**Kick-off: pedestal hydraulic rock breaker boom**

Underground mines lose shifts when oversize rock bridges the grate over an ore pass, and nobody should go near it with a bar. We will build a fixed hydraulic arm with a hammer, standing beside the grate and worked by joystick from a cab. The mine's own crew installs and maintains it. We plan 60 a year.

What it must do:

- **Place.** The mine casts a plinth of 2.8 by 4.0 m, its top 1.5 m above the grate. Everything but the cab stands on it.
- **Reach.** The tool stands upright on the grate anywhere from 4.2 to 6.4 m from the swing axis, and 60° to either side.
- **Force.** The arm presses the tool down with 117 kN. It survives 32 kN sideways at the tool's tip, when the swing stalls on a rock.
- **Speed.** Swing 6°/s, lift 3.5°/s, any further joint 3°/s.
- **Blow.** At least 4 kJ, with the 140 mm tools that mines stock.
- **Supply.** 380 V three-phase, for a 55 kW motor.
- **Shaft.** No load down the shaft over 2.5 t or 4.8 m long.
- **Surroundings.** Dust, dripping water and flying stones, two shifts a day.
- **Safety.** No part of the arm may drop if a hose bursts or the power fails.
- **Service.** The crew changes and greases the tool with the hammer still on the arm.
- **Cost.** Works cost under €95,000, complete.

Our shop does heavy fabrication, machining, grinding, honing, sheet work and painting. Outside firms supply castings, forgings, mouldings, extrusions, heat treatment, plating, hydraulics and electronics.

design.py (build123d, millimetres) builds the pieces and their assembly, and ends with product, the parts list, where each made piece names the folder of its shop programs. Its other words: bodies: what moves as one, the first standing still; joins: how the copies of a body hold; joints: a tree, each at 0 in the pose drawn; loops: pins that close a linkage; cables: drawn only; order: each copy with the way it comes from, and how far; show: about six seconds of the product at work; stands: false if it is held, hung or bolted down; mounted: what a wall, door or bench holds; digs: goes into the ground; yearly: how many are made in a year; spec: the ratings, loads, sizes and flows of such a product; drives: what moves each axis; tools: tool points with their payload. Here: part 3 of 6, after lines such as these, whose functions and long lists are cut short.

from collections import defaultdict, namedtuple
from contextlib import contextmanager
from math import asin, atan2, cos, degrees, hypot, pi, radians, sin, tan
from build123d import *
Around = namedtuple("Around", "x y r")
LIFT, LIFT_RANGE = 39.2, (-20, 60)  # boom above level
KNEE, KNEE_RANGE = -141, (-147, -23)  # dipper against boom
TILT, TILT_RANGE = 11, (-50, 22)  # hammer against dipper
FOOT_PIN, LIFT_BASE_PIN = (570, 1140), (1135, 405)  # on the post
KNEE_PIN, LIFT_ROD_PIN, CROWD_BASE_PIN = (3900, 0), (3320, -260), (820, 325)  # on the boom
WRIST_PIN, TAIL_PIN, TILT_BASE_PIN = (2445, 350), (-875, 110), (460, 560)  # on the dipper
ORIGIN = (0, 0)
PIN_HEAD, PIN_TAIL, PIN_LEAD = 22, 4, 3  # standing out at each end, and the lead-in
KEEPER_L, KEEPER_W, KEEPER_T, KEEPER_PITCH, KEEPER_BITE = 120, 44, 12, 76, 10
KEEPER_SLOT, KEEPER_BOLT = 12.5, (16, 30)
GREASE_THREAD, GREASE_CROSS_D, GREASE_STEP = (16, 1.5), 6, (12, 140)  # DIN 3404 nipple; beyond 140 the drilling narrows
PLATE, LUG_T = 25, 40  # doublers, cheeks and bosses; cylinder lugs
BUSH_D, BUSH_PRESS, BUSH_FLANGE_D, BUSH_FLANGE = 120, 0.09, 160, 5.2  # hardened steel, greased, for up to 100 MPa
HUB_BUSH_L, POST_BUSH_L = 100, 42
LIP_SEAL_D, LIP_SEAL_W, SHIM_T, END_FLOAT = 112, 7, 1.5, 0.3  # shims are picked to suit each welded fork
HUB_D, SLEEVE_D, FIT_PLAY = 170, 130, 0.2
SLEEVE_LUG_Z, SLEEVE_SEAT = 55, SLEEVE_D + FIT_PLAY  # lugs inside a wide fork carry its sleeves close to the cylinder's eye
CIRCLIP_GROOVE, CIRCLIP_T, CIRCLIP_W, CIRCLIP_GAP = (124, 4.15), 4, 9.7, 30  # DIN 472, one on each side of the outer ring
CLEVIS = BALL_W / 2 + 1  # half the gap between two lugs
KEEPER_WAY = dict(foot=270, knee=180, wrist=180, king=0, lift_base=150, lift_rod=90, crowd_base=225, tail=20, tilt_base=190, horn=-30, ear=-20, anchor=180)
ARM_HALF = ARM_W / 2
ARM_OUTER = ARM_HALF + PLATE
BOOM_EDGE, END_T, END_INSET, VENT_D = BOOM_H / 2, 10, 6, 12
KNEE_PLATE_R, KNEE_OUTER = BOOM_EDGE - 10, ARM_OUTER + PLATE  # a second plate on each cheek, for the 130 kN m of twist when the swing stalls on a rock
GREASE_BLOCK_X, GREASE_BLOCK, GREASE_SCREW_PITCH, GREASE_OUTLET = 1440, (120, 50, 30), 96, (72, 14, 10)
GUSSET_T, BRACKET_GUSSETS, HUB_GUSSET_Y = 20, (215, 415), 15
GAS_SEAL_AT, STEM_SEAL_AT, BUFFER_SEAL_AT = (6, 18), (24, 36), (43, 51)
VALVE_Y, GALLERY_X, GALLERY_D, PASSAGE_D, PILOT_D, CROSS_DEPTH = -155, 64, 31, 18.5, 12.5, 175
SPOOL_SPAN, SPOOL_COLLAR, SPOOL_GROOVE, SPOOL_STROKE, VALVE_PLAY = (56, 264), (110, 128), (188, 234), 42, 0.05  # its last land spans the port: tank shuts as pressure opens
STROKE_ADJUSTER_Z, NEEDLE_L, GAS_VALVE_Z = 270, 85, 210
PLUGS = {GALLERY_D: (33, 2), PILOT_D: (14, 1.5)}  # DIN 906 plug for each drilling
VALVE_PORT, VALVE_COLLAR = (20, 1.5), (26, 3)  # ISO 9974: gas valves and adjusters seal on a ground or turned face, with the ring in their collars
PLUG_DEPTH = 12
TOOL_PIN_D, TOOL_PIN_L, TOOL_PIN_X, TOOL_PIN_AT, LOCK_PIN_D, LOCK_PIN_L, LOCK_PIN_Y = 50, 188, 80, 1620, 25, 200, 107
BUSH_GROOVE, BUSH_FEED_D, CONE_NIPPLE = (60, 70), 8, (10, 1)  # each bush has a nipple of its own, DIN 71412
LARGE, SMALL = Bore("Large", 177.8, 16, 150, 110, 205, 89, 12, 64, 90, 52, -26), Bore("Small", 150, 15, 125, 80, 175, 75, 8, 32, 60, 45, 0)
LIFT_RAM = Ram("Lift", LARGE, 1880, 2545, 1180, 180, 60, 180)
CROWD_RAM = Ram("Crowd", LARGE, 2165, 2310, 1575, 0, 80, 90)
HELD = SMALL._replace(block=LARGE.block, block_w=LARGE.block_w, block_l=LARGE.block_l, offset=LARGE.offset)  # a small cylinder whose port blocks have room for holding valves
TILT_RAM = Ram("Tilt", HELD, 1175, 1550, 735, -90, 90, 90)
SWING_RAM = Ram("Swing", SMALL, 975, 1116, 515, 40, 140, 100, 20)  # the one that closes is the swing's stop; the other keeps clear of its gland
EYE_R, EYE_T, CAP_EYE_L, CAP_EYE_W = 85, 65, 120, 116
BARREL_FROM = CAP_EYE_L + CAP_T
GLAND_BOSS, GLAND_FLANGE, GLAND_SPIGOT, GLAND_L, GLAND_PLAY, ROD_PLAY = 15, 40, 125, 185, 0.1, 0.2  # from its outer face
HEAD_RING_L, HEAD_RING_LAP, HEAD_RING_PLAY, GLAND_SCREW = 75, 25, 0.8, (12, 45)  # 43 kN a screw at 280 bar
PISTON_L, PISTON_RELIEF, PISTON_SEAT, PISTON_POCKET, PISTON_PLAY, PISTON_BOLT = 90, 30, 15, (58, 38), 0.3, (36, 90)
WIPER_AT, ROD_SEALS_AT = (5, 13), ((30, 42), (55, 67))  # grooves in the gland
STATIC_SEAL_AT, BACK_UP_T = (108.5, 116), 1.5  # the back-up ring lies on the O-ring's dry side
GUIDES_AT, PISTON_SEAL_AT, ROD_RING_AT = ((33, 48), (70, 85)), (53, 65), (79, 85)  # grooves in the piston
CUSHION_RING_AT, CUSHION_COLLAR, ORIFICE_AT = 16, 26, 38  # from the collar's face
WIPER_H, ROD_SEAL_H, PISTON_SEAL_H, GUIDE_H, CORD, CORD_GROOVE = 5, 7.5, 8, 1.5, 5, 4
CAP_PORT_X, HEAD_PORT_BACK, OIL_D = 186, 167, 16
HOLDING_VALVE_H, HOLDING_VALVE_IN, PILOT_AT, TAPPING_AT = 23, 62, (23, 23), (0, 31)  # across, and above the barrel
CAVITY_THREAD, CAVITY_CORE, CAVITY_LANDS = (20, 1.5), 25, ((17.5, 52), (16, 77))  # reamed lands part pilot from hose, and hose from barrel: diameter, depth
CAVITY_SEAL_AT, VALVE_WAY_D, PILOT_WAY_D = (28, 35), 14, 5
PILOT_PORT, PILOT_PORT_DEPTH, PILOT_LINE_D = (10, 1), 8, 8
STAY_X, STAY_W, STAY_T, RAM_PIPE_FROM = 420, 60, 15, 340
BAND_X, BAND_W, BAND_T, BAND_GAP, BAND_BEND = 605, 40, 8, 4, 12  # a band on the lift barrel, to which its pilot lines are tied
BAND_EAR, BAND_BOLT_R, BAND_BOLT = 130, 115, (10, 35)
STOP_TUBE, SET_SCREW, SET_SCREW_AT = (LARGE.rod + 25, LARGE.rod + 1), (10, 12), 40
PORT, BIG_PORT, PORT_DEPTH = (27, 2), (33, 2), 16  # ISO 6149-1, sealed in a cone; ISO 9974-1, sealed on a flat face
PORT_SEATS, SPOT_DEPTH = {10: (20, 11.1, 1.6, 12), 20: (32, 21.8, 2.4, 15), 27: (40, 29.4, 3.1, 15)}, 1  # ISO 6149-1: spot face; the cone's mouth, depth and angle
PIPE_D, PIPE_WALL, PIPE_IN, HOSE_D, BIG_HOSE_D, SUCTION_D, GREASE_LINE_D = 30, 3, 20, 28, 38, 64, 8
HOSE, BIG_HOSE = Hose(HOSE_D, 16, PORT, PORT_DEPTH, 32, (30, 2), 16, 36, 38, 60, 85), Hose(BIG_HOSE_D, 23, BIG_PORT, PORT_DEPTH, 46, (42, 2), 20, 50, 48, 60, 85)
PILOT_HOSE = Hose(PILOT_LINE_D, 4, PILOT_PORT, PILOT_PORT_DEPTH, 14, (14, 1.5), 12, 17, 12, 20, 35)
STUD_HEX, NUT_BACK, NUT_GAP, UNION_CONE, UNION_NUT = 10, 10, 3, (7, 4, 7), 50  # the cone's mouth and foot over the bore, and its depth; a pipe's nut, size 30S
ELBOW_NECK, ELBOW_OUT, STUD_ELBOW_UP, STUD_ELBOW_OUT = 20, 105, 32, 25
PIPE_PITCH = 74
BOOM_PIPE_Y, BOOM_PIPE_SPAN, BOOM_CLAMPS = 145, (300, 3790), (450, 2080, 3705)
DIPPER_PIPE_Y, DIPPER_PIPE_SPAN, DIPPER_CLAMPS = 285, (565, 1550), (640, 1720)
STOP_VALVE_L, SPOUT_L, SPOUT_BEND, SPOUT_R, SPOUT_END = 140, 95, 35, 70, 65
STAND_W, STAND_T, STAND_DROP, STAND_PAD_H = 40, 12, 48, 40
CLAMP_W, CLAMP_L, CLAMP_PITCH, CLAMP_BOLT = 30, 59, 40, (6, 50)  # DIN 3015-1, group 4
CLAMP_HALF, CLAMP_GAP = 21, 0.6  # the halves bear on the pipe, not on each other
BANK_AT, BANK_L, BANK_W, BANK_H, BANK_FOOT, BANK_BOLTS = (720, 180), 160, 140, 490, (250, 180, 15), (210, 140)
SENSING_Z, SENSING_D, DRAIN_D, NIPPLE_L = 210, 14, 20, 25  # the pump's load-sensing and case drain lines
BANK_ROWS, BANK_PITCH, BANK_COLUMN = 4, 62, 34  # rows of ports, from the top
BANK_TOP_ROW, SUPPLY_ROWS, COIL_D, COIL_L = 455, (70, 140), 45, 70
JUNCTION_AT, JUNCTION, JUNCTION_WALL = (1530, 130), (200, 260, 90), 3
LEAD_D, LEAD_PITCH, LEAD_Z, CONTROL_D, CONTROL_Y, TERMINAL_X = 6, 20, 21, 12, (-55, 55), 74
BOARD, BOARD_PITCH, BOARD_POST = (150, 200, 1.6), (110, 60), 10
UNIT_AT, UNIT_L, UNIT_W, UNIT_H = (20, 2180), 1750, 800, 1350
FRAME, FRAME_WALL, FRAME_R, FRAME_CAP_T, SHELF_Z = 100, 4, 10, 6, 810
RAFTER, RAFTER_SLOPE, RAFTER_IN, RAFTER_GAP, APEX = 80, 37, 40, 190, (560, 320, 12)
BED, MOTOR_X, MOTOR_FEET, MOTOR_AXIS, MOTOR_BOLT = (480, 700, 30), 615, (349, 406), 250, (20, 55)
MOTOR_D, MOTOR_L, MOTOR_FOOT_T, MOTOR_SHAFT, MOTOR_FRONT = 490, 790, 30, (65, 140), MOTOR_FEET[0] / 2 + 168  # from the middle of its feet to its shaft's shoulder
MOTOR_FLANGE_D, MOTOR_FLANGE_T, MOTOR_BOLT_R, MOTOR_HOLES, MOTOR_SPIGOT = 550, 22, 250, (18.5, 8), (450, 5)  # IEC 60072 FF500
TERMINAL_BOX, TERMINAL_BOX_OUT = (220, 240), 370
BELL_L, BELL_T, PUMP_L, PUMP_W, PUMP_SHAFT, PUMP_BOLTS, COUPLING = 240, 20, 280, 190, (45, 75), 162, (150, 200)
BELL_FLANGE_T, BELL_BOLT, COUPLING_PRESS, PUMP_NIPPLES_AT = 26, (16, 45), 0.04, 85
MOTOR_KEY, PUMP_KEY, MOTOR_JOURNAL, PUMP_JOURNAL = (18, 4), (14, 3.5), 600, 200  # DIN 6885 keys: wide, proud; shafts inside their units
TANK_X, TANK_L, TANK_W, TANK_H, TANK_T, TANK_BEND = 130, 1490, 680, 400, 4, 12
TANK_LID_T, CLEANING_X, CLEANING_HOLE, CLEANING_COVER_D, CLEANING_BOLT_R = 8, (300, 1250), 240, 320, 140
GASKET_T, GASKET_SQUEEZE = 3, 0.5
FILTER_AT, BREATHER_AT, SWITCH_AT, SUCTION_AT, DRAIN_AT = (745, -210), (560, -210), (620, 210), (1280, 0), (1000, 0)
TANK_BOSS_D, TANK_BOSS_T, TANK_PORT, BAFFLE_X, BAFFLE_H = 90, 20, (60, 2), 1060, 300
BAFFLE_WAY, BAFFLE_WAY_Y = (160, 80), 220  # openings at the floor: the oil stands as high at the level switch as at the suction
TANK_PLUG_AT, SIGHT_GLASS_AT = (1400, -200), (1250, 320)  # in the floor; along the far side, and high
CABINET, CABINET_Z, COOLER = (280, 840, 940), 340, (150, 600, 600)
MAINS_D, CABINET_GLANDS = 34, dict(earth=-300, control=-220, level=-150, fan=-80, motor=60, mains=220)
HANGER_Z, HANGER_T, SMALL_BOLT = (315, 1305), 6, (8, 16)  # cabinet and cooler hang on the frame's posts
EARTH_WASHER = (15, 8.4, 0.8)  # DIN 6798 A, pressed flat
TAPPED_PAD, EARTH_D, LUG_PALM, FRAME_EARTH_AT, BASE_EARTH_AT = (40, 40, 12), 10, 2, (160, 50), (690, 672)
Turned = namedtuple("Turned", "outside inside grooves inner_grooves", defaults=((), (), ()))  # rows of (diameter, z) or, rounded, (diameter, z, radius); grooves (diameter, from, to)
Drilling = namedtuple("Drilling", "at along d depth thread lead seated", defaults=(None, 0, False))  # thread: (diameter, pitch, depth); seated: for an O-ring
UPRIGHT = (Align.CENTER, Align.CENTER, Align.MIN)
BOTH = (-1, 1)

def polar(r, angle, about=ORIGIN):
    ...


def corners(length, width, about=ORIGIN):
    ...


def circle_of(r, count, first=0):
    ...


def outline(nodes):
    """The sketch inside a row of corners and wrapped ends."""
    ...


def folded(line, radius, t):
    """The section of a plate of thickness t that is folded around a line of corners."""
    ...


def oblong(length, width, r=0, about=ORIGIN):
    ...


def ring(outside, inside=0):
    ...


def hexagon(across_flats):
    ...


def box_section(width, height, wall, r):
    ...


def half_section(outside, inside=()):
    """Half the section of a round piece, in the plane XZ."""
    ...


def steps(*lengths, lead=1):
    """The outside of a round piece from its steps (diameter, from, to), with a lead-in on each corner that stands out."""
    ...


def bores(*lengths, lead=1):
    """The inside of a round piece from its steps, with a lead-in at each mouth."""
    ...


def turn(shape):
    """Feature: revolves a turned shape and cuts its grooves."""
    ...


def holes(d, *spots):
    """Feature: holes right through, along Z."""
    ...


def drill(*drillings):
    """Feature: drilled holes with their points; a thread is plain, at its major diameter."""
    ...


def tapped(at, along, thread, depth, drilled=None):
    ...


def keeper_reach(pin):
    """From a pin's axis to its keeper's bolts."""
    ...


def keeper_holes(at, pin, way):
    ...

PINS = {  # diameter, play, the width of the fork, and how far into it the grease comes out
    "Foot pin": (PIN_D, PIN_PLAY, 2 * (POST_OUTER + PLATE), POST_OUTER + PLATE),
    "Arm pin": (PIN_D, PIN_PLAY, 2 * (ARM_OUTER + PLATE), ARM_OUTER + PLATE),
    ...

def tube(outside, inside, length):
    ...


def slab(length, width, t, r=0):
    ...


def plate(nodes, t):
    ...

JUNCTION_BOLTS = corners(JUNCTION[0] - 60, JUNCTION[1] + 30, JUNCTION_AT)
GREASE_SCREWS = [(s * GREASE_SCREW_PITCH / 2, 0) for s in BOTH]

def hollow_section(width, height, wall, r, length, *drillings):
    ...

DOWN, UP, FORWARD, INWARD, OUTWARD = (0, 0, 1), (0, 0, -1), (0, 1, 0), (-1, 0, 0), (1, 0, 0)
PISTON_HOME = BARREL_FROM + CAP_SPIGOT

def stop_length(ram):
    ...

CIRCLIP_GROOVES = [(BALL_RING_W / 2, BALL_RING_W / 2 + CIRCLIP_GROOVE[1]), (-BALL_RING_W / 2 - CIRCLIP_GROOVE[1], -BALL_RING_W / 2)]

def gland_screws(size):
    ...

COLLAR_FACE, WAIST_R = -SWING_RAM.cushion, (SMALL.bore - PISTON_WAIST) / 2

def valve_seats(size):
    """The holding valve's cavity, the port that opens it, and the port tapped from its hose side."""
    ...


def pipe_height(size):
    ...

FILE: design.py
def pipe_stay(size):
    with BuildPart() as part:
        extrude(outline([(-STAY_W / 2, size.outside / 3), (STAY_W / 2, size.outside / 3), Around(0, pipe_height(size), STAY_W / 2)]), STAY_T)
        holes(size.outside, ORIGIN)
        holes(PIPE_D + 0.6, (0, pipe_height(size)))
    return part.part


def make_large_pipe_stay():
    return pipe_stay(LARGE)


def make_small_pipe_stay():
    return pipe_stay(SMALL)


def make_tilt_pipe_stay():
    return pipe_stay(HELD)


BAND_R, BAND_Y = (LARGE.outside + BAND_T) / 2, (BAND_GAP + BAND_T) / 2  # the middle of the band's thickness
BAND_FROM = degrees(asin((BAND_Y + BAND_BEND) / (BAND_R + BAND_BEND)))  # where it leaves the barrel for an ear
BAND_FOOT = polar(BAND_R + BAND_BEND, BAND_FROM)[0]
BAND_HOLES = [Drilling((s * BAND_BOLT_R, BAND_GAP / 2, BAND_W / 2), FORWARD, BAND_BOLT[0] + 1, BAND_T + 1) for s in BOTH]


def make_barrel_band():
    with BuildLine(Plane.XY.offset(BAND_W / 2)) as path:
        Line((BAND_EAR, BAND_Y), (BAND_FOOT, BAND_Y))
        RadiusArc((BAND_FOOT, BAND_Y), polar(BAND_R, BAND_FROM), BAND_BEND)
        CenterArc(ORIGIN, BAND_R, BAND_FROM, 180 - 2 * BAND_FROM)
        RadiusArc(polar(BAND_R, 180 - BAND_FROM), (-BAND_FOOT, BAND_Y), BAND_BEND)
        Line((-BAND_FOOT, BAND_Y), (-BAND_EAR, BAND_Y))
    with BuildPart() as part:
        sweep(Plane.YZ.offset(BAND_EAR) * oblong(BAND_T, BAND_W, about=(BAND_Y, BAND_W / 2)), path.line)
        drill(*BAND_HOLES)
    return part.part


def seal(inside, outside, span, both_ways=False):
    """A lipped ring at its free size, open toward the oil at +Z, or on both faces."""
    width, middle, hollow = span[1] - span[0] - FIT_PLAY, (inside + outside) / 2, 0.3 * (outside - inside)
    deep = width / 3 if both_ways else 2 * width / 3
    with BuildPart() as part:
        extrude(ring(outside, inside), width)
        for mouth, floor in [(width, width - deep), (0, deep)][:1 + both_ways]:
            revolve(half_section([(middle + hollow / 3, floor), (middle + hollow, mouth)], [(middle - hollow / 3, floor), (middle - hollow, mouth)]), Axis.Z, mode=Mode.SUBTRACT)
    return part.part


def make_wiper(d):
    return seal(d - 1.2, d + 2 * WIPER_H, WIPER_AT)


def make_buffer_seal(d):
    return seal(d - 1.2, d + 2 * ROD_SEAL_H, BUFFER_SEAL_AT)


def make_rod_seal(d):
    return seal(d - 2, d + 2 * ROD_SEAL_H, ROD_SEALS_AT[0])


def make_piston_seal(size):
    return seal(size.bore - 2 * PISTON_SEAL_H, size.bore + 2, PISTON_SEAL_AT, both_ways=True)


def make_guide_ring(size):
    width = GUIDES_AT[0][1] - GUIDES_AT[0][0] - FIT_PLAY
    with BuildPart() as part:
        extrude(ring(size.bore - 0.06, size.bore - 2 * GUIDE_H), width)
        extrude(oblong(10, 3, about=(size.bore / 2, 0)), width, mode=Mode.SUBTRACT)
    return part.part


def make_back_up_ring(size):
    return tube(size.bore - 0.06, size.bore - 2 * CORD_GROOVE, BACK_UP_T)


def make_o_ring(bore):
    with BuildPart() as part:
        Torus((bore + CORD) / 2, CORD / 2)
    return part.part


# ================================================================ pipes and fittings
def pipe(length):
    return tube(PIPE_D, PIPE_D - 2 * PIPE_WALL, length)


def ram_pipe_length(ram):
    return ram.head - HEAD_PORT_BACK - STUD_ELBOW_OUT - RAM_PIPE_FROM


def make_lift_pipe():
    return pipe(ram_pipe_length(LIFT_RAM))


def make_crowd_pipe():
    return pipe(ram_pipe_length(CROWD_RAM))


def make_tilt_pipe():
    return pipe(ram_pipe_length(TILT_RAM))


def make_swing_pipe():
    return pipe(ram_pipe_length(SWING_RAM))


def make_boom_pipe():
    return pipe(BOOM_PIPE_SPAN[1] - BOOM_PIPE_SPAN[0])


def make_dipper_pipe():
    return pipe(DIPPER_PIPE_SPAN[1] - DIPPER_PIPE_SPAN[0])


def bent_path(first, r, angle, last):
    """Along Z, then bent toward X."""
    end = polar(r, 180 - angle, (r, first))
    with BuildLine(Plane.XZ) as path:
        Line((0, 0), (0, first))
        RadiusArc((0, first), end, r)
        Line(end, polar(last, 90 - angle, end))
    return path.line


def make_spout():
    with BuildPart() as part:
        sweep(ring(PIPE_D, PIPE_D - 2 * PIPE_WALL), bent_path(SPOUT_L, SPOUT_R, SPOUT_BEND, SPOUT_END))
    return part.part


TWIN_SEATS, CLAMP_BOLTS = [(0, s * PIPE_PITCH / 2) for s in BOTH], [(0, s * CLAMP_PITCH / 2) for s in BOTH]
STAND_L = CLAMP_L + 11


def make_single_clamp():
    with BuildPart() as part:
        extrude(oblong(CLAMP_W, CLAMP_L, 4), CLAMP_HALF - CLAMP_GAP / 2)
        with Locations((0, 0, CLAMP_HALF)):
            Cylinder(PIPE_D / 2, CLAMP_W, rotation=(0, 90, 0), mode=Mode.SUBTRACT)
        holes(CLAMP_BOLT[0] + 0.6, *CLAMP_BOLTS)
    return part.part


def make_twin_stand():
    with BuildPart() as part:
        extrude(oblong(STAND_W, STAND_L + PIPE_PITCH + STAND_DROP, 4, (0, -STAND_DROP / 2)), STAND_T)
        holes(CLAMP_BOLT[0], *[(0, seat + bolt) for _, seat in TWIN_SEATS for _, bolt in CLAMP_BOLTS])
    return part.part


def make_single_stand():
    with BuildPart() as part:
        extrude(oblong(STAND_W, STAND_L, 4), STAND_T)
        holes(CLAMP_BOLT[0], *CLAMP_BOLTS)
    return part.part


def make_stand_pad():
    return slab(STAND_W + 20, STAND_PAD_H, PLATE, 4)


def make_stand_block():
    return slab(STAND_W + 20, STAND_PAD_H, KNEE_OUTER - ARM_HALF)


def stud(hose):
    """Feature: a stud under Z = 0, with its hexagon."""
    extrude(ring(hose.stud[0]), -hose.stud_l)
    extrude(hexagon(hose.flats), STUD_HEX)


def union_nut(plane):
    """Feature: a cutting-ring nut for a pipe that ends at the plane and comes from its -Z."""
    extrude(plane * hexagon(UNION_NUT), PIPE_IN, both=True)
    extrude(plane * ring(PIPE_D), -PIPE_IN, mode=Mode.SUBTRACT)


def union_cone(hose):
    """Half the section of the sealing cone under Z = 0."""
    mouth, foot, deep = UNION_CONE
    return half_section([(hose.bore + foot, -deep), (hose.bore + mouth, 0), (hose.bore + mouth, NUT_GAP)])


def swivel_nut(hose):
    """Feature: the nut and the cone of a hose's end, for an adaptor that ends at Z = 0."""
    mouth = Plane.XY.offset(NUT_GAP - hose.union_l)
    extrude(mouth * hexagon(hose.nut), hose.union_l - NUT_GAP + NUT_BACK)
    extrude(mouth * ring(hose.union[0]), hose.union_l, mode=Mode.SUBTRACT)
    revolve(union_cone(hose), Axis.Z)


def straight_tail(hose):
    """Feature: a hose's swaged ferrule along Z."""
    extrude(Plane.XY.offset(NUT_BACK) * ring(hose.ferrule - hose.d / 2), hose.tail_l - hose.ferrule_l)
    extrude(Plane.XY.offset(hose.tail_l) * ring(hose.ferrule), -hose.ferrule_l)
    holes(hose.bore, ORIGIN)


def bent_tail(hose):
    """Feature: a neck that turns from Z to X, with a hose's swaged ferrule."""
    path = Pos(0, 0, NUT_BACK) * bent_path(ELBOW_NECK - NUT_BACK, hose.d, 90, ELBOW_OUT - hose.d)
    sweep(Plane.XY.offset(NUT_BACK) * ring(hose.bore + 8), path)
    extrude(Plane((ELBOW_OUT, 0, ELBOW_NECK + hose.d), z_dir=(1, 0, 0)) * ring(hose.ferrule), -hose.ferrule_l)
    sweep(Plane.XY.offset(NUT_BACK) * ring(hose.bore), path, mode=Mode.SUBTRACT)
    extrude(Plane.XY.offset(NUT_BACK) * ring(hose.bore), -NUT_BACK - PIPE_IN, mode=Mode.SUBTRACT)


def make_adaptor(hose):
    with BuildPart() as part:
        stud(hose)
        extrude(Plane.XY.offset(STUD_HEX) * ring(hose.union[0]), hose.union_l)
        revolve(Pos(0, 0, STUD_HEX + hose.union_l) * union_cone(hose), Axis.Z, mode=Mode.SUBTRACT)
        holes(hose.bore, ORIGIN)
    return part.part


def make_port_tail(hose):
    with BuildPart() as part:
        swivel_nut(hose)
        straight_tail(hose)
    return part.part


def make_port_elbow():
    with BuildPart() as part:
        swivel_nut(HOSE)
        bent_tail(HOSE)
    return part.part


def make_pipe_tail(hose):
    with BuildPart() as part:
        union_nut(Plane.XY)
        straight_tail(hose)
    return part.part


def make_pipe_elbow():
    with BuildPart() as part:
        union_nut(Plane.XY)
        bent_tail(BIG_HOSE)
    return part.part


def make_stud_elbow():
    mouth = Plane((STUD_ELBOW_OUT, 0, STUD_ELBOW_UP), x_dir=(0, 1, 0), z_dir=(-1, 0, 0))
    with BuildPart() as part:
        stud(HOSE)
        extrude(Plane.XY.offset(STUD_HEX) * oblong(34, 34, 6), STUD_ELBOW_UP + 17 - STUD_HEX)
        union_nut(mouth)
        drill(Drilling((0, 0, -PORT_DEPTH), DOWN, OIL_D + 2, PORT_DEPTH + STUD_ELBOW_UP + 4), Drilling(tuple(mouth.origin), INWARD, OIL_D + 2, STUD_ELBOW_OUT + 3))
    return part.part


def make_stop_valve():
    with BuildPart() as part:
        for plane in (Plane.XY.offset(PIPE_IN), Plane((0, 0, STOP_VALVE_L - PIPE_IN), x_dir=(1, 0, 0), z_dir=(0, 0, -1))):
            union_nut(plane)
        extrude(Plane.XY.offset(2 * PIPE_IN) * oblong(52, 56, 6), STOP_VALVE_L - 4 * PIPE_IN)
        extrude(Plane((0, -28, STOP_VALVE_L / 2), z_dir=(0, -1, 0)) * hexagon(24), 20)
        holes(PIPE_D - 2 * PIPE_WALL, ORIGIN)
    return part.part


def cartridge(thread, depth, across_flats, height, tip_d, tip):
    """A valve, nipple or switch that screws into a port under Z = 0."""
    with BuildPart() as part:
        extrude(ring(thread[0]), -depth)
        extrude(hexagon(across_flats), height)
        extrude(ring(tip_d), height + tip)
    return part.part


def make_grease_nipple():
    return cartridge(GREASE_THREAD, 7, 17, 5, 14, 7)


def make_cone_nipple():
    return cartridge(CONE_NIPPLE, 6, 11, 4, 6.5, 8)


def make_holding_valve():
    """The hose's oil meets it at the side, the barrel's at its nose; a sealed collar stands in each land of its cavity."""
    side, ((wide, step), (narrow, _)) = SPOT_DEPTH - LARGE.block_w / 2, CAVITY_LANDS
    with BuildPart() as part:
        add(cartridge(CAVITY_THREAD, PLUG_DEPTH, 24, 30, 12, 18))
        extrude(ring(wide - 0.5), 1 - step)
        extrude(Plane.XY.offset(-CAVITY_SEAL_AT[1]) * ring(wide - VALVE_PLAY), CAVITY_SEAL_AT[1] - CAVITY_SEAL_AT[0])
        extrude(ring(narrow - VALVE_PLAY), -HOLDING_VALVE_IN)
        extrude(Plane.XY.offset(-HOLDING_VALVE_IN) * ring(12), HOLDING_VALVE_IN + side + 6, mode=Mode.SUBTRACT)
        for way in (OUTWARD, FORWARD):
            extrude(Plane((0, 0, side), z_dir=way) * ring(11), wide, both=True, mode=Mode.SUBTRACT)
    return part.part


def collared(across_flats, height, tip_d, tip):
    """A valve whose collar seals on the face round its port."""
    with BuildPart() as part:
        extrude(ring(VALVE_PORT[0]), -PLUG_DEPTH)
        extrude(ring(VALVE_COLLAR[0]), VALVE_COLLAR[1])
        extrude(Plane.XY.offset(VALVE_COLLAR[1]) * hexagon(across_flats), height - VALVE_COLLAR[1])
        extrude(ring(tip_d), height + tip)
    return part.part


def make_gas_valve():
    return collared(36, 17, 26, 8)


def make_adjuster():
    """Its needle is screwed further in to throttle, and locked by a nut."""
    with BuildPart() as part:
        add(collared(24, 13, 12, 14))
        extrude(ring(PASSAGE_D - 0.1), -NEEDLE_L)
    return part.part


def make_plug(drilled):
    with BuildPart() as part:
        extrude(ring(PLUGS[drilled][0]), -PLUG_DEPTH)
        extrude(hexagon(PLUGS[drilled][0] / 2), -PLUG_DEPTH / 2, mode=Mode.SUBTRACT)
    return part.part


def make_grease_block():
    length, width, height = GREASE_BLOCK
    with BuildPart() as part:
        extrude(oblong(length, width, 4), height)
        extrude(ring(12), height + 8)
        extrude(Plane((0, *GREASE_OUTLET[1:]), z_dir=OUTWARD) * hexagon(12), GREASE_OUTLET[0], both=True)
        extrude(Plane((0, -GREASE_OUTLET[1], GREASE_OUTLET[2]), z_dir=INWARD) * hexagon(12), GREASE_OUTLET[0])
        holes(9, *GREASE_SCREWS)
    return part.part


# ================================================================ valve bank and junction box
BANK_Z = [BANK_TOP_ROW - k * BANK_PITCH for k in range(BANK_ROWS)]
ARM_PORTS = [tapped((-BANK_L / 2, s * BANK_COLUMN, z), OUTWARD, PORT if k else BIG_PORT, PORT_DEPTH + 2) for k, z in enumerate(BANK_Z) for s in BOTH]  # hammer, tilt, crowd, lift
SWING_PORTS = [tapped((0, -BANK_W / 2, z), FORWARD, PORT, PORT_DEPTH + 2) for z in BANK_Z]
SUPPLY_PORTS = [tapped((BANK_L / 2, 0, z), INWARD, BIG_PORT, PORT_DEPTH + 2) for z in SUPPLY_ROWS]
COILS = [(s * 40, z) for z in [*BANK_Z, BANK_Z[-1] - BANK_PITCH] for s in BOTH][1:]  # one for the hammer, two for each axis


def make_valve_bank():
    with BuildPart() as part:
        extrude(oblong(*BANK_FOOT[:2], 10), BANK_FOOT[2])
        holes(13.5, *corners(*BANK_BOLTS))
        extrude(oblong(BANK_L, BANK_W, 8), BANK_H)
        for z in [*BANK_Z, BANK_Z[-1] - BANK_PITCH]:
            extrude(Plane.XY.offset(z - BANK_PITCH / 2) * box_section(BANK_L + 4, BANK_W + 4, 4, 10), 1, both=True, mode=Mode.SUBTRACT)
        for x, z in COILS:
            extrude(Plane((x, BANK_W / 2, z), z_dir=FORWARD) * ring(COIL_D), COIL_L)
        extrude(Plane((BANK_L / 2, 0, SENSING_Z), z_dir=OUTWARD) * hexagon(SENSING_D + 5), NIPPLE_L)
        drill(*ARM_PORTS, *SWING_PORTS, *SUPPLY_PORTS)
    return part.part


LID_SCREWS, BOARD_SCREWS = corners(JUNCTION[0] - 20, JUNCTION[1] - 20), [*corners(*BOARD_PITCH), *corners(BOARD_PITCH[0], 3 * BOARD_PITCH[1])]
BOX_TAPS = [*(tapped((x, y, JUNCTION[2]), UP, (4, 0.7), 12) for x, y in LID_SCREWS), *(tapped((x, y, JUNCTION_WALL + BOARD_POST), UP, (4, 0.7), 8) for x, y in BOARD_SCREWS)]
LEADS_Y = [(k - (len(COILS) - 1) / 2) * LEAD_PITCH for k in range(len(COILS))]
GLANDS = [*((-1, y, LEAD_D) for y in LEADS_Y), *((1, y, CONTROL_D) for y in CONTROL_Y)]  # wall, place along it, cable


def make_junction_box():
    length, width, height = JUNCTION
    with BuildPart() as part:
        extrude(oblong(length - 30, width + 56, 6), HANGER_T)
        holes(9, *[(x - JUNCTION_AT[0], y - JUNCTION_AT[1]) for x, y in JUNCTION_BOLTS])
        extrude(oblong(length, width, 10), height)
        extrude(Plane.XY.offset(JUNCTION_WALL) * oblong(length - 2 * JUNCTION_WALL, width - 2 * JUNCTION_WALL, 7), height, mode=Mode.SUBTRACT)
        with Locations(*LID_SCREWS):
            Cylinder(8, height, align=UPRIGHT)
        with Locations(*BOARD_SCREWS):
            Cylinder(4.5, JUNCTION_WALL + BOARD_POST, align=UPRIGHT)
        drill(*BOX_TAPS)
        for wall, y, d in GLANDS:
            mouth = Plane((wall * length / 2, y, LEAD_Z), z_dir=(wall, 0, 0))
            extrude(mouth * hexagon(d + 10), 20)
            extrude(mouth.offset(-JUNCTION_WALL) * ring(d + 1), 25, mode=Mode.SUBTRACT)
    return part.part


def make_junction_lid():
    with BuildPart() as part:
        extrude(oblong(*JUNCTION[:2], 10), JUNCTION_WALL)
        holes(4.5, *LID_SCREWS)
    return part.part


def make_valve_board():
    with BuildPart() as part:
        extrude(oblong(*BOARD[:2]), BOARD[2])
        holes(4.3, *BOARD_SCREWS)
    return part.part


# ================================================================ power unit
POST_SPREAD = (UNIT_L - FRAME, UNIT_W - FRAME)
RAFTER_RUN = hypot(*POST_SPREAD) / 2 - RAFTER_IN - RAFTER_GAP
RAFTER_L, RAFTER_RISE = RAFTER_RUN / cos(radians(RAFTER_SLOPE)), RAFTER_RUN * tan(radians(RAFTER_SLOPE))
TANK_SHELL = [(-TANK_W / 2 + TANK_T, TANK_H), (-TANK_W / 2 + TANK_T, TANK_T), (TANK_W / 2 - TANK_T, TANK_T), (TANK_W / 2 - TANK_T, TANK_H)]
CLEANING_BOLTS = circle_of(CLEANING_BOLT_R, 6)
LID_BOLTS = [(at + x, y) for at in CLEANING_X for x, y in CLEANING_BOLTS]
TANK_HOLE = TANK_PORT[0] + 4
FLOOR_PORTS = [SUCTION_AT, DRAIN_AT, TANK_PLUG_AT]


def make_frame_post():
    return hollow_section(FRAME, FRAME, FRAME_WALL, FRAME_R, UNIT_H)


def make_tapped_pad():
    with BuildPart() as part:
        extrude(oblong(*TAPPED_PAD[:2], 4), TAPPED_PAD[2])
        holes(SMALL_BOLT[0], ORIGIN)
    return part.part


def make_earth_lug():
    with BuildPart() as part:
        extrude(outline([Around(0, 0, 9), (25, -7), (25, 7)]), LUG_PALM)
        holes(SMALL_BOLT[0] + 0.4, ORIGIN)
        extrude(Plane((20, 0, EARTH_D / 2 + 2), z_dir=OUTWARD) * ring(EARTH_D + 4), 25)
    return part.part


def make_earth_washer():
    return tube(*EARTH_WASHER)


def make_long_rail():
    return hollow_section(FRAME, FRAME, FRAME_WALL, FRAME_R, UNIT_L - 2 * FRAME)


def make_short_rail():
    return hollow_section(FRAME, FRAME, FRAME_WALL, FRAME_R, UNIT_W - 2 * FRAME)


def make_post_cap():
    with BuildPart() as part:
        extrude(oblong(FRAME, FRAME, FRAME_R), FRAME_CAP_T)
        holes(VENT_D, ORIGIN)
    return part.part


def make_rafter():
    level = (-cos(radians(RAFTER_SLOPE)), 0, sin(radians(RAFTER_SLOPE)))
    with BuildPart() as part:
        extrude(Plane.XY.offset(-RAFTER) * box_section(RAFTER, RAFTER, FRAME_WALL, FRAME_R), RAFTER_L + 2 * RAFTER)
        split(bisect_by=Plane((0, 0, 0), z_dir=level))
        split(bisect_by=Plane((0, 0, RAFTER_L), z_dir=level), keep=Keep.BOTTOM)
    return part.part


def make_apex_plate():
    return slab(*APEX, 40)


def make_motor_bed():
    with BuildPart() as part:
        extrude(oblong(*BED[:2], 10), BED[2])
        holes(MOTOR_BOLT[0], *corners(*MOTOR_FEET))
    return part.part


def make_tank_shell():
    with BuildPart() as part:
        extrude(folded(TANK_SHELL, TANK_BEND, TANK_T), TANK_L)
        for x, y in FLOOR_PORTS:
            extrude(Plane((y, 0, x), z_dir=FORWARD) * ring(TANK_HOLE), TANK_T, mode=Mode.SUBTRACT)
        extrude(Plane((TANK_W / 2, *SIGHT_GLASS_AT[::-1]), z_dir=INWARD) * ring(TANK_HOLE), TANK_T, mode=Mode.SUBTRACT)
    return part.part


def tank_wall(height):
    half = TANK_W / 2 - TANK_T
    return [(-half, TANK_T, TANK_BEND), (half, TANK_T, TANK_BEND), (half, height), (-half, height)]


def make_tank_end():
    return plate(tank_wall(TANK_H), TANK_T)


def make_tank_baffle():
    with BuildPart() as part:
        extrude(outline(tank_wall(BAFFLE_H)), TANK_T)
        for s in BOTH:
            extrude(oblong(BAFFLE_WAY[0], 2 * BAFFLE_WAY[1], 20, (s * BAFFLE_WAY_Y, TANK_T)), TANK_T, mode=Mode.SUBTRACT)
    return part.part


def make_tank_lid():
    with BuildPart() as part:
        extrude(oblong(TANK_L + 16, TANK_W + 16, 10, (TANK_L / 2, 0)), TANK_LID_T)
        holes(CLEANING_HOLE, *[(x, 0) for x in CLEANING_X])
        holes(TANK_HOLE, FILTER_AT, BREATHER_AT, SWITCH_AT)
        holes(SMALL_BOLT[0], *LID_BOLTS)
    return part.part


def make_tank_boss():
    return tube(TANK_BOSS_D, TANK_PORT[0], TANK_BOSS_T)


def make_cleaning_cover():
    with BuildPart() as part:
        extrude(ring(CLEANING_COVER_D), TANK_LID_T)
        holes(9, *CLEANING_BOLTS)
    return part.part


def make_cleaning_gasket():
    with BuildPart() as part:
        extrude(ring(CLEANING_COVER_D, CLEANING_HOLE), GASKET_T)
        holes(9, *CLEANING_BOLTS)
    return part.part


FILTER_PORT = tapped((65, 0, 50), INWARD, BIG_PORT, PORT_DEPTH + 2)


def make_return_filter():
    with BuildPart() as part:
        extrude(ring(TANK_PORT[0]), -TANK_BOSS_T)
        extrude(ring(TANK_PORT[0] - 4), -220)
        extrude(oblong(130, 130, 35), 90)
        extrude(ring(110), 110)
        drill(FILTER_PORT)
    return part.part


def make_breather():
    return cartridge(TANK_PORT, TANK_BOSS_T - 2, 70, 20, 80, 55)


def make_level_switch():
    with BuildPart() as part:
        add(cartridge(TANK_PORT, TANK_BOSS_T - 2, 70, 16, 40, 50))
        extrude(ring(14), -260)
        extrude(Plane.XY.offset(-240) * ring(48), 45)
    return part.part


def make_sight_glass():
    return cartridge(TANK_PORT, TANK_BOSS_T - 2, 70, 12, 48, 2)


def make_tank_plug():
    with BuildPart() as part:
        extrude(ring(TANK_PORT[0]), 2 - TANK_BOSS_T)
        extrude(ring(TANK_PORT[0] + 8), 5)
        extrude(hexagon(36), 22)
    return part.part


def make_suction_valve():
    with BuildPart() as part:
        add(cartridge(TANK_PORT, TANK_BOSS_T - 2, 75, 60, SUCTION_D, 40))
        holes(48, ORIGIN)
    return part.part


def make_drain_fitting():
    with BuildPart() as part:
        add(cartridge(TANK_PORT, TANK_BOSS_T - 2, 70, 15, DRAIN_D + 6, NIPPLE_L))
        holes(12, ORIGIN)
    return part.part


MOTOR_FLANGE_BOLTS = circle_of(MOTOR_BOLT_R, MOTOR_HOLES[1], 180 / MOTOR_HOLES[1])

def make_motor():
    def across(x):
        return Plane((x, 0, MOTOR_AXIS), x_dir=FORWARD, z_dir=OUTWARD)

    rear, cowl, shield = MOTOR_FRONT - MOTOR_L, 190, 100
    with BuildPart() as part:
        with BuildSketch(across(rear + cowl)):
            Circle(MOTOR_D / 2 - 30)
            with PolarLocations(MOTOR_D / 2 - 25, 28):
                Rectangle(50, 10)
        extrude(amount=MOTOR_L - cowl - shield)
        extrude(across(rear) * ring(MOTOR_D), cowl)
        extrude(across(0) * ring(MOTOR_D - 120), MOTOR_FRONT)
        extrude(across(MOTOR_FRONT) * ring(MOTOR_FLANGE_D), -MOTOR_FLANGE_T)
        extrude(across(MOTOR_FRONT) * ring(MOTOR_SPIGOT[0], MOTOR_SPIGOT[0] - 40), MOTOR_SPIGOT[1])
        extrude(oblong(MOTOR_FEET[0] + 90, MOTOR_FEET[1] + 80, 10), MOTOR_FOOT_T)
        extrude(oblong(MOTOR_FEET[0] - 80, 260), 90)
        extrude(Plane((0, TERMINAL_BOX_OUT, MOTOR_AXIS), x_dir=OUTWARD, z_dir=FORWARD) * oblong(*TERMINAL_BOX, 15), MOTOR_D / 3 - TERMINAL_BOX_OUT)
        extrude(Plane((-TERMINAL_BOX[0] / 2, TERMINAL_BOX_OUT - 50, MOTOR_AXIS), z_dir=INWARD) * hexagon(MAINS_D + 16), 30)
        with Locations(*corners(*MOTOR_FEET)):
            Cylinder(12, MOTOR_FOOT_T, align=UPRIGHT, mode=Mode.SUBTRACT)
            with Locations((0, 0, MOTOR_FOOT_T)):
                Box(60, 110, 110, align=UPRIGHT, mode=Mode.SUBTRACT)
        with BuildSketch(across(MOTOR_FRONT)):
            with Locations(*MOTOR_FLANGE_BOLTS):
                Circle(MOTOR_HOLES[0] / 2)
        extrude(amount=-MOTOR_FLANGE_T, mode=Mode.SUBTRACT)
        extrude(across(MOTOR_FRONT) * ring(MOTOR_SHAFT[0] + FIT_PLAY), -MOTOR_JOURNAL - FIT_PLAY, mode=Mode.SUBTRACT)
    return part.part


def key_section(d, key, play=0):
    return oblong(key[0] + play, 2 * key[1] + play, about=(0, d / 2))


def keyed_shaft(d, out, journal, key):
    with BuildPart() as part:
        extrude(Plane.XY.offset(-journal) * ring(d), journal + out)
        extrude(Plane.XY.offset(10) * key_section(d, key), out - 20)
    return part.part


def make_motor_shaft():
    return keyed_shaft(*MOTOR_SHAFT, MOTOR_JOURNAL, MOTOR_KEY)


def make_pump_shaft():
    return keyed_shaft(*PUMP_SHAFT, PUMP_JOURNAL, PUMP_KEY)


BELL_TAPS = [*(tapped((x, y, BELL_L), UP, (16, 2), BELL_T + 4) for x, y in corners(PUMP_BOLTS, PUMP_BOLTS)),
             *(tapped((x, y, 0), DOWN, (16, 2), BELL_FLANGE_T, BELL_FLANGE_T + 1) for x, y in MOTOR_FLANGE_BOLTS)]


def make_bell_housing():
    pilot, deep = MOTOR_SPIGOT[0] + FIT_PLAY / 2, MOTOR_SPIGOT[1] + 1
    with BuildPart() as part:
        revolve(half_section([(MOTOR_FLANGE_D, 0), (MOTOR_FLANGE_D, BELL_FLANGE_T), (420, BELL_FLANGE_T), (290, BELL_L - 35), (290, BELL_L)],
                             [(pilot, 0), (pilot, deep), (400, deep), (400, BELL_FLANGE_T), (270, BELL_L - 35), (152, BELL_L - 35), (152, BELL_L)]), Axis.Z)
        drill(*BELL_TAPS)
    return part.part


def make_coupling():
    split_at = MOTOR_SHAFT[1] - (BELL_L - COUPLING[1]) / 2 + 10
    with BuildPart() as part:
        turn(Turned(steps((COUPLING[0] - 10, 0, COUPLING[1]), lead=3), bores((MOTOR_SHAFT[0] - COUPLING_PRESS, 0, split_at), (PUMP_SHAFT[0] - COUPLING_PRESS, split_at, COUPLING[1]))))
        extrude(key_section(MOTOR_SHAFT[0], MOTOR_KEY, 0.05), split_at, mode=Mode.SUBTRACT)
        extrude(Plane.XY.offset(split_at) * key_section(PUMP_SHAFT[0], PUMP_KEY, 0.05), COUPLING[1] - split_at, mode=Mode.SUBTRACT)
    return part.part


PUMP_PORT = tapped((0, -PUMP_W / 2, PUMP_L - 70), FORWARD, BIG_PORT, PORT_DEPTH + 2)


def make_pump():
    with BuildPart() as part:
        extrude(oblong(PUMP_BOLTS + 40, PUMP_BOLTS + 40, 20), BELL_T)
        holes(17.5, *corners(PUMP_BOLTS, PUMP_BOLTS))
        extrude(ring(PUMP_W - 10), PUMP_L - 130)
        extrude(Plane.XY.offset(PUMP_L - 140) * oblong(PUMP_W - 60, PUMP_W, 20), 140)
        extrude(Plane((0, 0, PUMP_L - 70), z_dir=INWARD) * ring(SUCTION_D, 48), PUMP_W / 2 + 20)
        for way, d in ((INWARD, DRAIN_D), ((0, -1, 0), SENSING_D)):
            extrude(Plane((0, 0, PUMP_NIPPLES_AT), z_dir=way) * hexagon(d + 5), PUMP_W / 2 + NIPPLE_L)
        drill(PUMP_PORT)
        extrude(ring(PUMP_SHAFT[0] + FIT_PLAY), PUMP_JOURNAL + FIT_PLAY, mode=Mode.SUBTRACT)
    return part.part


HANGERS = [(s * POST_SPREAD[1] / 2, z) for s in BOTH for z in HANGER_Z]
COOLER_PORTS = [tapped((-COOLER[0] / 2, COOLER[1] / 2, sum(HANGER_Z) / 2 + s * 220), (0, -1, 0), BIG_PORT, PORT_DEPTH + 2) for s in BOTH]
FAN_GLAND = (-COOLER[0] - 110, 0, sum(HANGER_Z) / 2 - 110)


def hangers():
    """Feature: two straps on the plane X = 0, bolted to the frame's posts."""
    extrude(Plane.YZ * oblong(POST_SPREAD[1] + 60, 60, 6, (0, HANGER_Z[0])), -HANGER_T)
    extrude(Plane.YZ * oblong(POST_SPREAD[1] + 60, 60, 6, (0, HANGER_Z[1])), -HANGER_T)
    drill(*[Drilling((0, y, z), INWARD, 9, HANGER_T + 1) for y, z in HANGERS])


def make_cabinet():
    depth, width, height = CABINET
    door = Plane((-depth, 0, CABINET_Z + height / 2), x_dir=(0, -1, 0), z_dir=INWARD)
    with BuildPart() as part:
        extrude(door * oblong(width, height, 6), -depth)
        extrude(door * oblong(width - 30, height - 30, 6), 15)
        with BuildSketch(door):
            with Locations((-220, height / 2 - 90)), GridLocations(75, 1, 4, 1):
                Circle(16)
            with Locations((-200, height / 2 - 170)):
                Circle(28)
            with Locations((width / 2 - 70, 0)):
                SlotOverall(110, 28, rotation=90)
        extrude(amount=38)
        for y in CABINET_GLANDS.values():
            extrude(Plane((-depth / 2, y, CABINET_Z)) * hexagon(MAINS_D + 16 if y > 0 else CONTROL_D + 12), -30)
        hangers()
    return part.part


def make_cooler():
    depth, width, height = COOLER
    face = Plane((-depth, 0, sum(HANGER_Z) / 2), x_dir=(0, -1, 0), z_dir=INWARD)
    with BuildPart() as part:
        extrude(face * oblong(width, height, 15), -depth)
        extrude(face * ring(width - 80, width - 110), 60)
        extrude(face * ring(170), 150)
        extrude(Plane(FAN_GLAND) * hexagon(CONTROL_D + 12), 40)
        with BuildSketch(face):
            with PolarLocations(160, 7):
                Rectangle(170, 80)
        extrude(amount=25)
        extrude(Plane.YZ * oblong(width - 100, HANGER_Z[1] - HANGER_Z[0], about=(0, sum(HANGER_Z) / 2)), -HANGER_T)
        hangers()
        drill(*COOLER_PORTS)
    return part.part


# ================================================================ standard fasteners
HEX = {6: (10, 4), 8: (13, 5.3), 10: (16, 6.4), 12: (18, 7.5), 16: (24, 10), 20: (30, 12.5), 24: (36, 15), 36: (55, 22.5)}  # across flats, head
NUT_H, WASHERS = {10: 8.4, 24: 21.5, 36: 31}, {24: (25.3, 39, 3.4), 36: (37.4, 55, 5.8)}  # wedge-locking pairs


def make_bolt(d, length):
    with BuildPart() as part:
        extrude(hexagon(HEX[d][0]), HEX[d][1])
        extrude(ring(d), -length)
    return part.part


def make_screw(d, length):
    with BuildPart() as part:
        extrude(ring(max(1.5 * d, 7)), d)
        extrude(Plane.XY.offset(d) * hexagon(0.8 * d), -0.55 * d, mode=Mode.SUBTRACT)
        extrude(ring(d), -length)
    return part.part


def make_nut(d):
    with BuildPart() as part:
        extrude(hexagon(HEX[d][0]), NUT_H[d])
        holes(d, ORIGIN)
    return part.part


def make_washer(d):
    return tube(WASHERS[d][1], WASHERS[d][0], WASHERS[d][2])


def make_set_screw():
    with BuildPart() as part:
        extrude(ring(SET_SCREW[0]), -SET_SCREW[1])
        extrude(hexagon(5), -4, mode=Mode.SUBTRACT)
    return part.part


def make_lock_pin():
    return tube(LOCK_PIN_D, LOCK_PIN_D - 10, LOCK_PIN_L)


# ================================================================ where each copy goes, and in which order
# Every screw in a tapped hole is set with thread-locker; large bolts that pass through to a nut, and the anchor bolts, have wedge-locking washers.
# Gland, shell and accumulator screws are class 12.9, flange bolts 10.9, the other standard screws 8.8.
places, bodies, joins, order = defaultdict(list), defaultdict(list), [], []
benches = [order]
X, Y, Z = Vector(1, 0, 0), Vector(0, 1, 0), Vector(0, 0, 1)
ALONG, OVER = Rot(0, 90, 0), Rot(180, 0, 0)  # a piece's Z along the link; a piece turned over


class Link:
    """A frame on a moving body. Places and ways are given in it."""

    def __init__(self, body, frame):
        self.body, self.frame = body, frame

    def __mul__(self, place):
        return Link(self.body, self.frame * place)

    def at(self, x=0, y=0, z=0):
        return (self.frame * Pos(x, y, z)).position

    def way(self, v):
        return self.at(*v) - self.at()

    def add(self, piece, spot):
        places[piece].append(self.frame * spot)
        bodies[self.body].append(f"{piece}-{len(places[piece])}")
        return bodies[self.body][-1]

    def step(self, copies, way, travel, then=()):
        moves = {"path": [self.way(way) * travel, *then]} if then else {"from": self.way(way), "travel": travel}
        benches[-1].append({"put": copies, **moves})

    def put(self, piece, *spots, way=Z, travel=300, then=(), singly=False, **joined):
        """Copies of a piece come in from a way, with further moves beyond it, and are joined (weld=, press=, ...) to others."""
        copies = [self.add(piece, spot) for spot in spots or [Pos()]]
        for batch in [[copy] for copy in copies] if singly else [copies]:
            self.step(batch, way, travel, then)
        joins.extend([copy, other, how] for how, others in joined.items() for other in ([others] if isinstance(others, str) else others) for copy in copies)
        return copies if len(copies) > 1 else copies[0]

    def sides(self, piece, z, t, spot=Pos(), weld=(), on=(None, None)):
        """A plate welded on the far side and one on the near side, z from the middle."""
        return [self.put(piece, Pos(0, 0, z if s > 0 else -z - t) * spot, way=s * Z, weld=[*weld, *[other] * bool(other)]) for s, other in zip((1, -1), on)]

    def screw(self, piece, drilling, travel=30, then=()):
        """Screws a plug, valve or fitting into a tapped drilling; returns the frame of its face."""
        seat = self * Location(Plane(drilling.at, z_dir=-Vector(drilling.along)))
        seat.put(piece, travel=travel, then=then)
        return seat

    def connect(self, drilling, then=()):
        """Screws an adaptor into a port, and a hose's end onto that; returns the frame of the hose's end."""
        kind, hose = {PORT: ("Port", HOSE), BIG_PORT: ("Big port", BIG_HOSE), PILOT_PORT: ("Pilot", PILOT_HOSE)}[drilling.thread[:2]]
        end = self.screw(f"{kind} adaptor", drilling, then=then) * Pos(0, 0, STUD_HEX + hose.union_l)
        end.put(f"{kind} tail", travel=30, then=then)
        return end

    @contextmanager
    def group(self, name, way=Z, travel=600):
        """What is put inside is built aside, and then comes in as one."""
        benches.append([])
        yield
        order.append({"group": name, "steps": benches.pop()})
        self.step(["@" + name], way, travel)


def spots(points, z=0):
    return [Pos(x, y, z) for x, y in points]


def pin_up(head, piece, *then):
    """A pin goes in at a face; its keeper slides into the slot and is bolted down."""
    d, _, grip, _ = PINS[piece]
    head.put(piece, travel=grip + PIN_TAIL + 5)
    head.put("Keeper", Pos(keeper_reach(d), 0), way=X, travel=KEEPER_BITE + 5, then=[head.way(Z) * 40, *then])
    head.put("Keeper bolt", *spots(keeper_holes(ORIGIN, d, 0), KEEPER_T), travel=KEEPER_BOLT[1] + 15, then=then)
    head.put("Grease nipple", Pos(0, 0, PIN_HEAD), travel=20, then=then)


def near_face(link, at, z, keeper):
    return link * Pos(*at, -z) * Rot(0, 0, KEEPER_WAY[keeper]) * OVER


def bosses(link, piece, at, z, keeper, plates):
    link.sides(piece, z, PLATE, Pos(*at) * Rot(0, 0, KEEPER_WAY[keeper]), on=plates)


def bush(hub, piece, half, seat):
    """A flanged bush and its lip seal in each end of a hub."""
    for end in (Pos(), OVER):
        mouth = hub * end * Pos(0, 0, -half - BUSH_FLANGE)
        sleeve = mouth.put(piece, way=-Z, travel=HUB_BUSH_L + 20, press=seat)
        mouth.put("Lip seal", Pos(0, 0, 0.5), way=-Z, travel=20, press=sleeve)


def shim(hub, half, way):
    hub.put("Shim", Pos(0, 0, half + BUSH_FLANGE), Pos(0, 0, -half - BUSH_FLANGE - SHIM_T), way=way, travel=350)


def stretch(link, piece, *where):
    """A seal is sprung into its groove."""
    for z in where:
        benches[-1].append({"put": [link.add(piece, Pos(0, 0, z))], "in_place": "opened"})


def in_groove(span):
    return span[0] + FIT_PLAY / 2


def eye_bearing(eye_link, eye_copy, pin_body):
    """It is pressed in against one circlip, and shut in by the other."""
    (upper, _), (_, lower) = CIRCLIP_GROOVES
    eye_link.put("Circlip", Pos(0, 0, lower - CIRCLIP_T), way=-Z, travel=40, snap=eye_copy)
    outer, inner = eye_link.add("Ball outer ring", Pos()), Link(pin_body, eye_link.frame).add("Ball inner ring", Pos())
    eye_link.step([outer, inner], Z, 100)
    joins.append([outer, eye_copy, "press"])
    eye_link.put("Circlip", Pos(0, 0, upper), travel=40, snap=eye_copy)


def band(link):
    """Two halves, drawn onto a barrel by a bolt through each pair of ears."""
    for turned_by in (0, 180):
        (link * Rot(0, 0, turned_by)).put("Barrel band", way=Y, travel=120)
    ears, outer = link * Pos(0, 0, BAND_W / 2) * Rot(-90, 0, 0), BAND_GAP / 2 + BAND_T
    bolts = [(s * BAND_BOLT_R, 0) for s in BOTH]
    ears.put("Band bolt", *spots(bolts, outer), travel=BAND_BOLT[1] + 10)
    ears.put("Band nut", *spots(bolts, -outer - NUT_H[BAND_BOLT[0]]), way=-Z, travel=30)


Built = namedtuple("Built", "barrel rod length copies cap_hose rod_hose pilots")


def build_ram(ram, name, foot, tip, way):
    """One cylinder between two pins; foot and tip are frames on the two links, with Z along the pins."""
    size, kind, length = ram.size, ram.size.name, (tip.at() - foot.at()).length
    fitted = ram.name if size is HELD else kind  # names the port blocks and the stay
    frame = Location(Plane(foot.at(), x_dir=tip.at() - foot.at(), z_dir=foot.way(Z)))
    fixed, moving = Link(f"{name} barrel", frame), Link(f"{name} rod", frame)
    shell, inside = fixed * ALONG, moving * ALONG * Pos(0, 0, PISTON_HOME + ram.cushion + length - ram.closed)
    gland = shell * Pos(0, 0, ram.head) * OVER
    ports = [shell * Rot(0, 0, angle) * Pos(0, 0, x) for angle, x in ((ram.cap_port, CAP_PORT_X + ram.cushion), (ram.pipe_port, ram.head - HEAD_PORT_BACK))]
    blocks = [port * turned_round * Pos(0, 0, -size.block_l / 2) for port, turned_round in zip(ports, (Pos(), Rot(0, 180, 0)))]
    line, pilots = shell * Rot(0, 0, ram.pipe_port), []
    with Link(None, Pos()).group(f"{name} cylinder", way, 1500):
        tube_copy = shell.put(f"{ram.name} barrel", Pos(0, 0, BARREL_FROM))
        gland.put(f"{kind} head ring", Pos(0, 0, GLAND_FLANGE), way=-Z, weld=tube_copy)  # centred on the bore by a mandrel
        for block in blocks:
            block.put(f"{fitted} port block", way=Y, weld=tube_copy)
        line.put(f"{fitted} pipe stay", Pos(0, 0, STAY_X), way=Y, weld=tube_copy)
        cap = shell.put(f"{kind} cap", Pos(0, 0, CAP_EYE_L), way=-Z, weld=tube_copy)  # into the honed bore
        cap_eye = fixed.put("Cap eye", way=-X, weld=cap)
        eye_bearing(fixed, cap_eye, foot.body)
        if ram is LIFT_RAM:
            band(shell * Pos(0, 0, BAND_X - BAND_W / 2) * Rot(0, 0, 90))
        with shell.group(f"{name} rod", Z, ram.head):
            rod_copy = inside.put(f"{ram.name} rod", Pos(0, 0, PISTON_L - PISTON_SEAT))
            rod_eye = moving.put(f"{kind} rod eye", Pos(length, 0) * Rot(0, 0, 180), way=X, weld=rod_copy)
            eye_bearing(moving * Pos(length, 0), rod_eye, tip.body)
            with gland.group(f"{name} gland", Z, ram.head):
                gland_copy = gland.put(f"{kind} gland")
                stretch(gland, f"{kind} wiper", in_groove(WIPER_AT))
                stretch(gland, f"{kind} rod seal", *map(in_groove, ROD_SEALS_AT))
                stretch(gland, f"{kind} back-up ring", STATIC_SEAL_AT[0])
                stretch(gland, f"{kind} gland O-ring", (sum(STATIC_SEAL_AT) + BACK_UP_T) / 2)
            last = inside.put(f"{ram.name} stop tube", Pos(0, 0, PISTON_L), way=-Z, travel=400) if stop_length(ram) else None
            if last:
                inside.put("Set screw", Pos(size.rod / 2 + SET_SCREW[1], 0, PISTON_L + SET_SCREW_AT) * ALONG, way=X, travel=30)
            with inside.group(f"{name} piston", -Z, 100):
                piston = inside.put(f"{ram.name if ram.cushion else kind} piston")
                stretch(inside, f"{kind} piston seal", in_groove(PISTON_SEAL_AT))
                stretch(inside, f"{kind} guide ring", *map(in_groove, GUIDES_AT))
                stretch(inside, f"{kind} rod O-ring", sum(ROD_RING_AT) / 2)
                if ram.cushion:
                    stretch(inside, "Cushion ring", COLLAR_FACE + CUSHION_RING_AT)
            inside.put("Piston bolt", Pos(0, 0, PISTON_POCKET[1]) * OVER, way=-Z, travel=150)
        gland.put("Gland screw", *(spot * OVER for spot in spots(gland_screws(size), GLAND_BOSS)), way=-Z, travel=GLAND_SCREW[1] + 5, singly=True)
        cap_face, head_face = (port * Pos(0, size.outside / 2 + size.block - SPOT_DEPTH) * Rot(-90, 0, 0) for port in ports)
        cap_face.put("Port adaptor", travel=30)
        cap_hose = cap_face * Pos(0, 0, STUD_HEX + HOSE.union_l) * Rot(0, 0, ram.elbow)
        cap_hose.put("Port elbow", travel=30)
        elbow = head_face.put("Stud elbow", Rot(0, 0, 90), travel=30)
        end = line * Pos(0, pipe_height(size), RAM_PIPE_FROM)
        pipe_copy = end.put(f"{ram.name} pipe", way=-Z, travel=ram.head, crimp=elbow)
        end.put("Pipe tail", OVER, way=-Z, travel=40, crimp=pipe_copy)
        for block in blocks * (size is not SMALL):
            cavity, *small_ports = valve_seats(size)
            block.screw("Holding valve", cavity, travel=HOLDING_VALVE_IN + 10)
            pilots.append([block.connect(port) for port in small_ports])
    return Built(fixed, moving, length, dict(barrel=tube_copy, rod=rod_copy, cap=cap, piston=piston, gland=gland_copy, last=last or piston), cap_hose, end * OVER, pilots)


def open_clamps(seats):
    for seat in seats:
        seat.put("Single clamp half", Pos(0, 0, STAND_T))


def shut_clamps(seats, pipes):
    """The outer half of each clamp is bolted down on its pipe."""
    for seat, laid in zip(seats, pipes):
        seat.put("Single clamp half", Pos(0, 0, STAND_T + 2 * CLAMP_HALF) * OVER, clamp=laid)
        seat.put("Clamp bolt", *spots(CLAMP_BOLTS, STAND_T + 2 * CLAMP_HALF), travel=60)


def sleeves(link, piece, at, under):
    """A lug on each side of a cylinder's eye, with a sleeve through it; returns the lugs and the sleeves."""
    lugs = link.sides(piece, SLEEVE_LUG_Z, PLATE, weld=[under])
    return lugs, link.sides("Pin sleeve", CLEVIS, ARM_HALF - CLEVIS, Pos(*at), on=lugs)


def grease_block(seat):
    seat.put("Grease block")
    seat.put("Grease block bolt", *spots(GREASE_SCREWS, GREASE_BLOCK[2]), travel=60)
    return seat


def outward(link, side, x, y, z=ARM_OUTER):
    """A frame on a side of boom or dipper, with Z pointing away from it."""
    return link * Pos(x, y, side * z) * Rot(0, 90 - 90 * side, 0)


def standing(x, y, z, along, side):
    """The place of a gusset that runs along X from a flange, and stands out from a side."""
    return Location(Plane((x, y + along * side * GUSSET_T / 2, side * z), x_dir=(along, 0, 0), z_dir=(0, -along * side, 0)))


AT_FOOT, AT_KNEE, AT_WRIST = Pos(*FOOT_PIN) * Rot(0, 0, LIFT), Pos(*KNEE_PIN) * Rot(0, 0, KNEE), Pos(*WRIST_PIN) * Rot(0, 0, TILT)
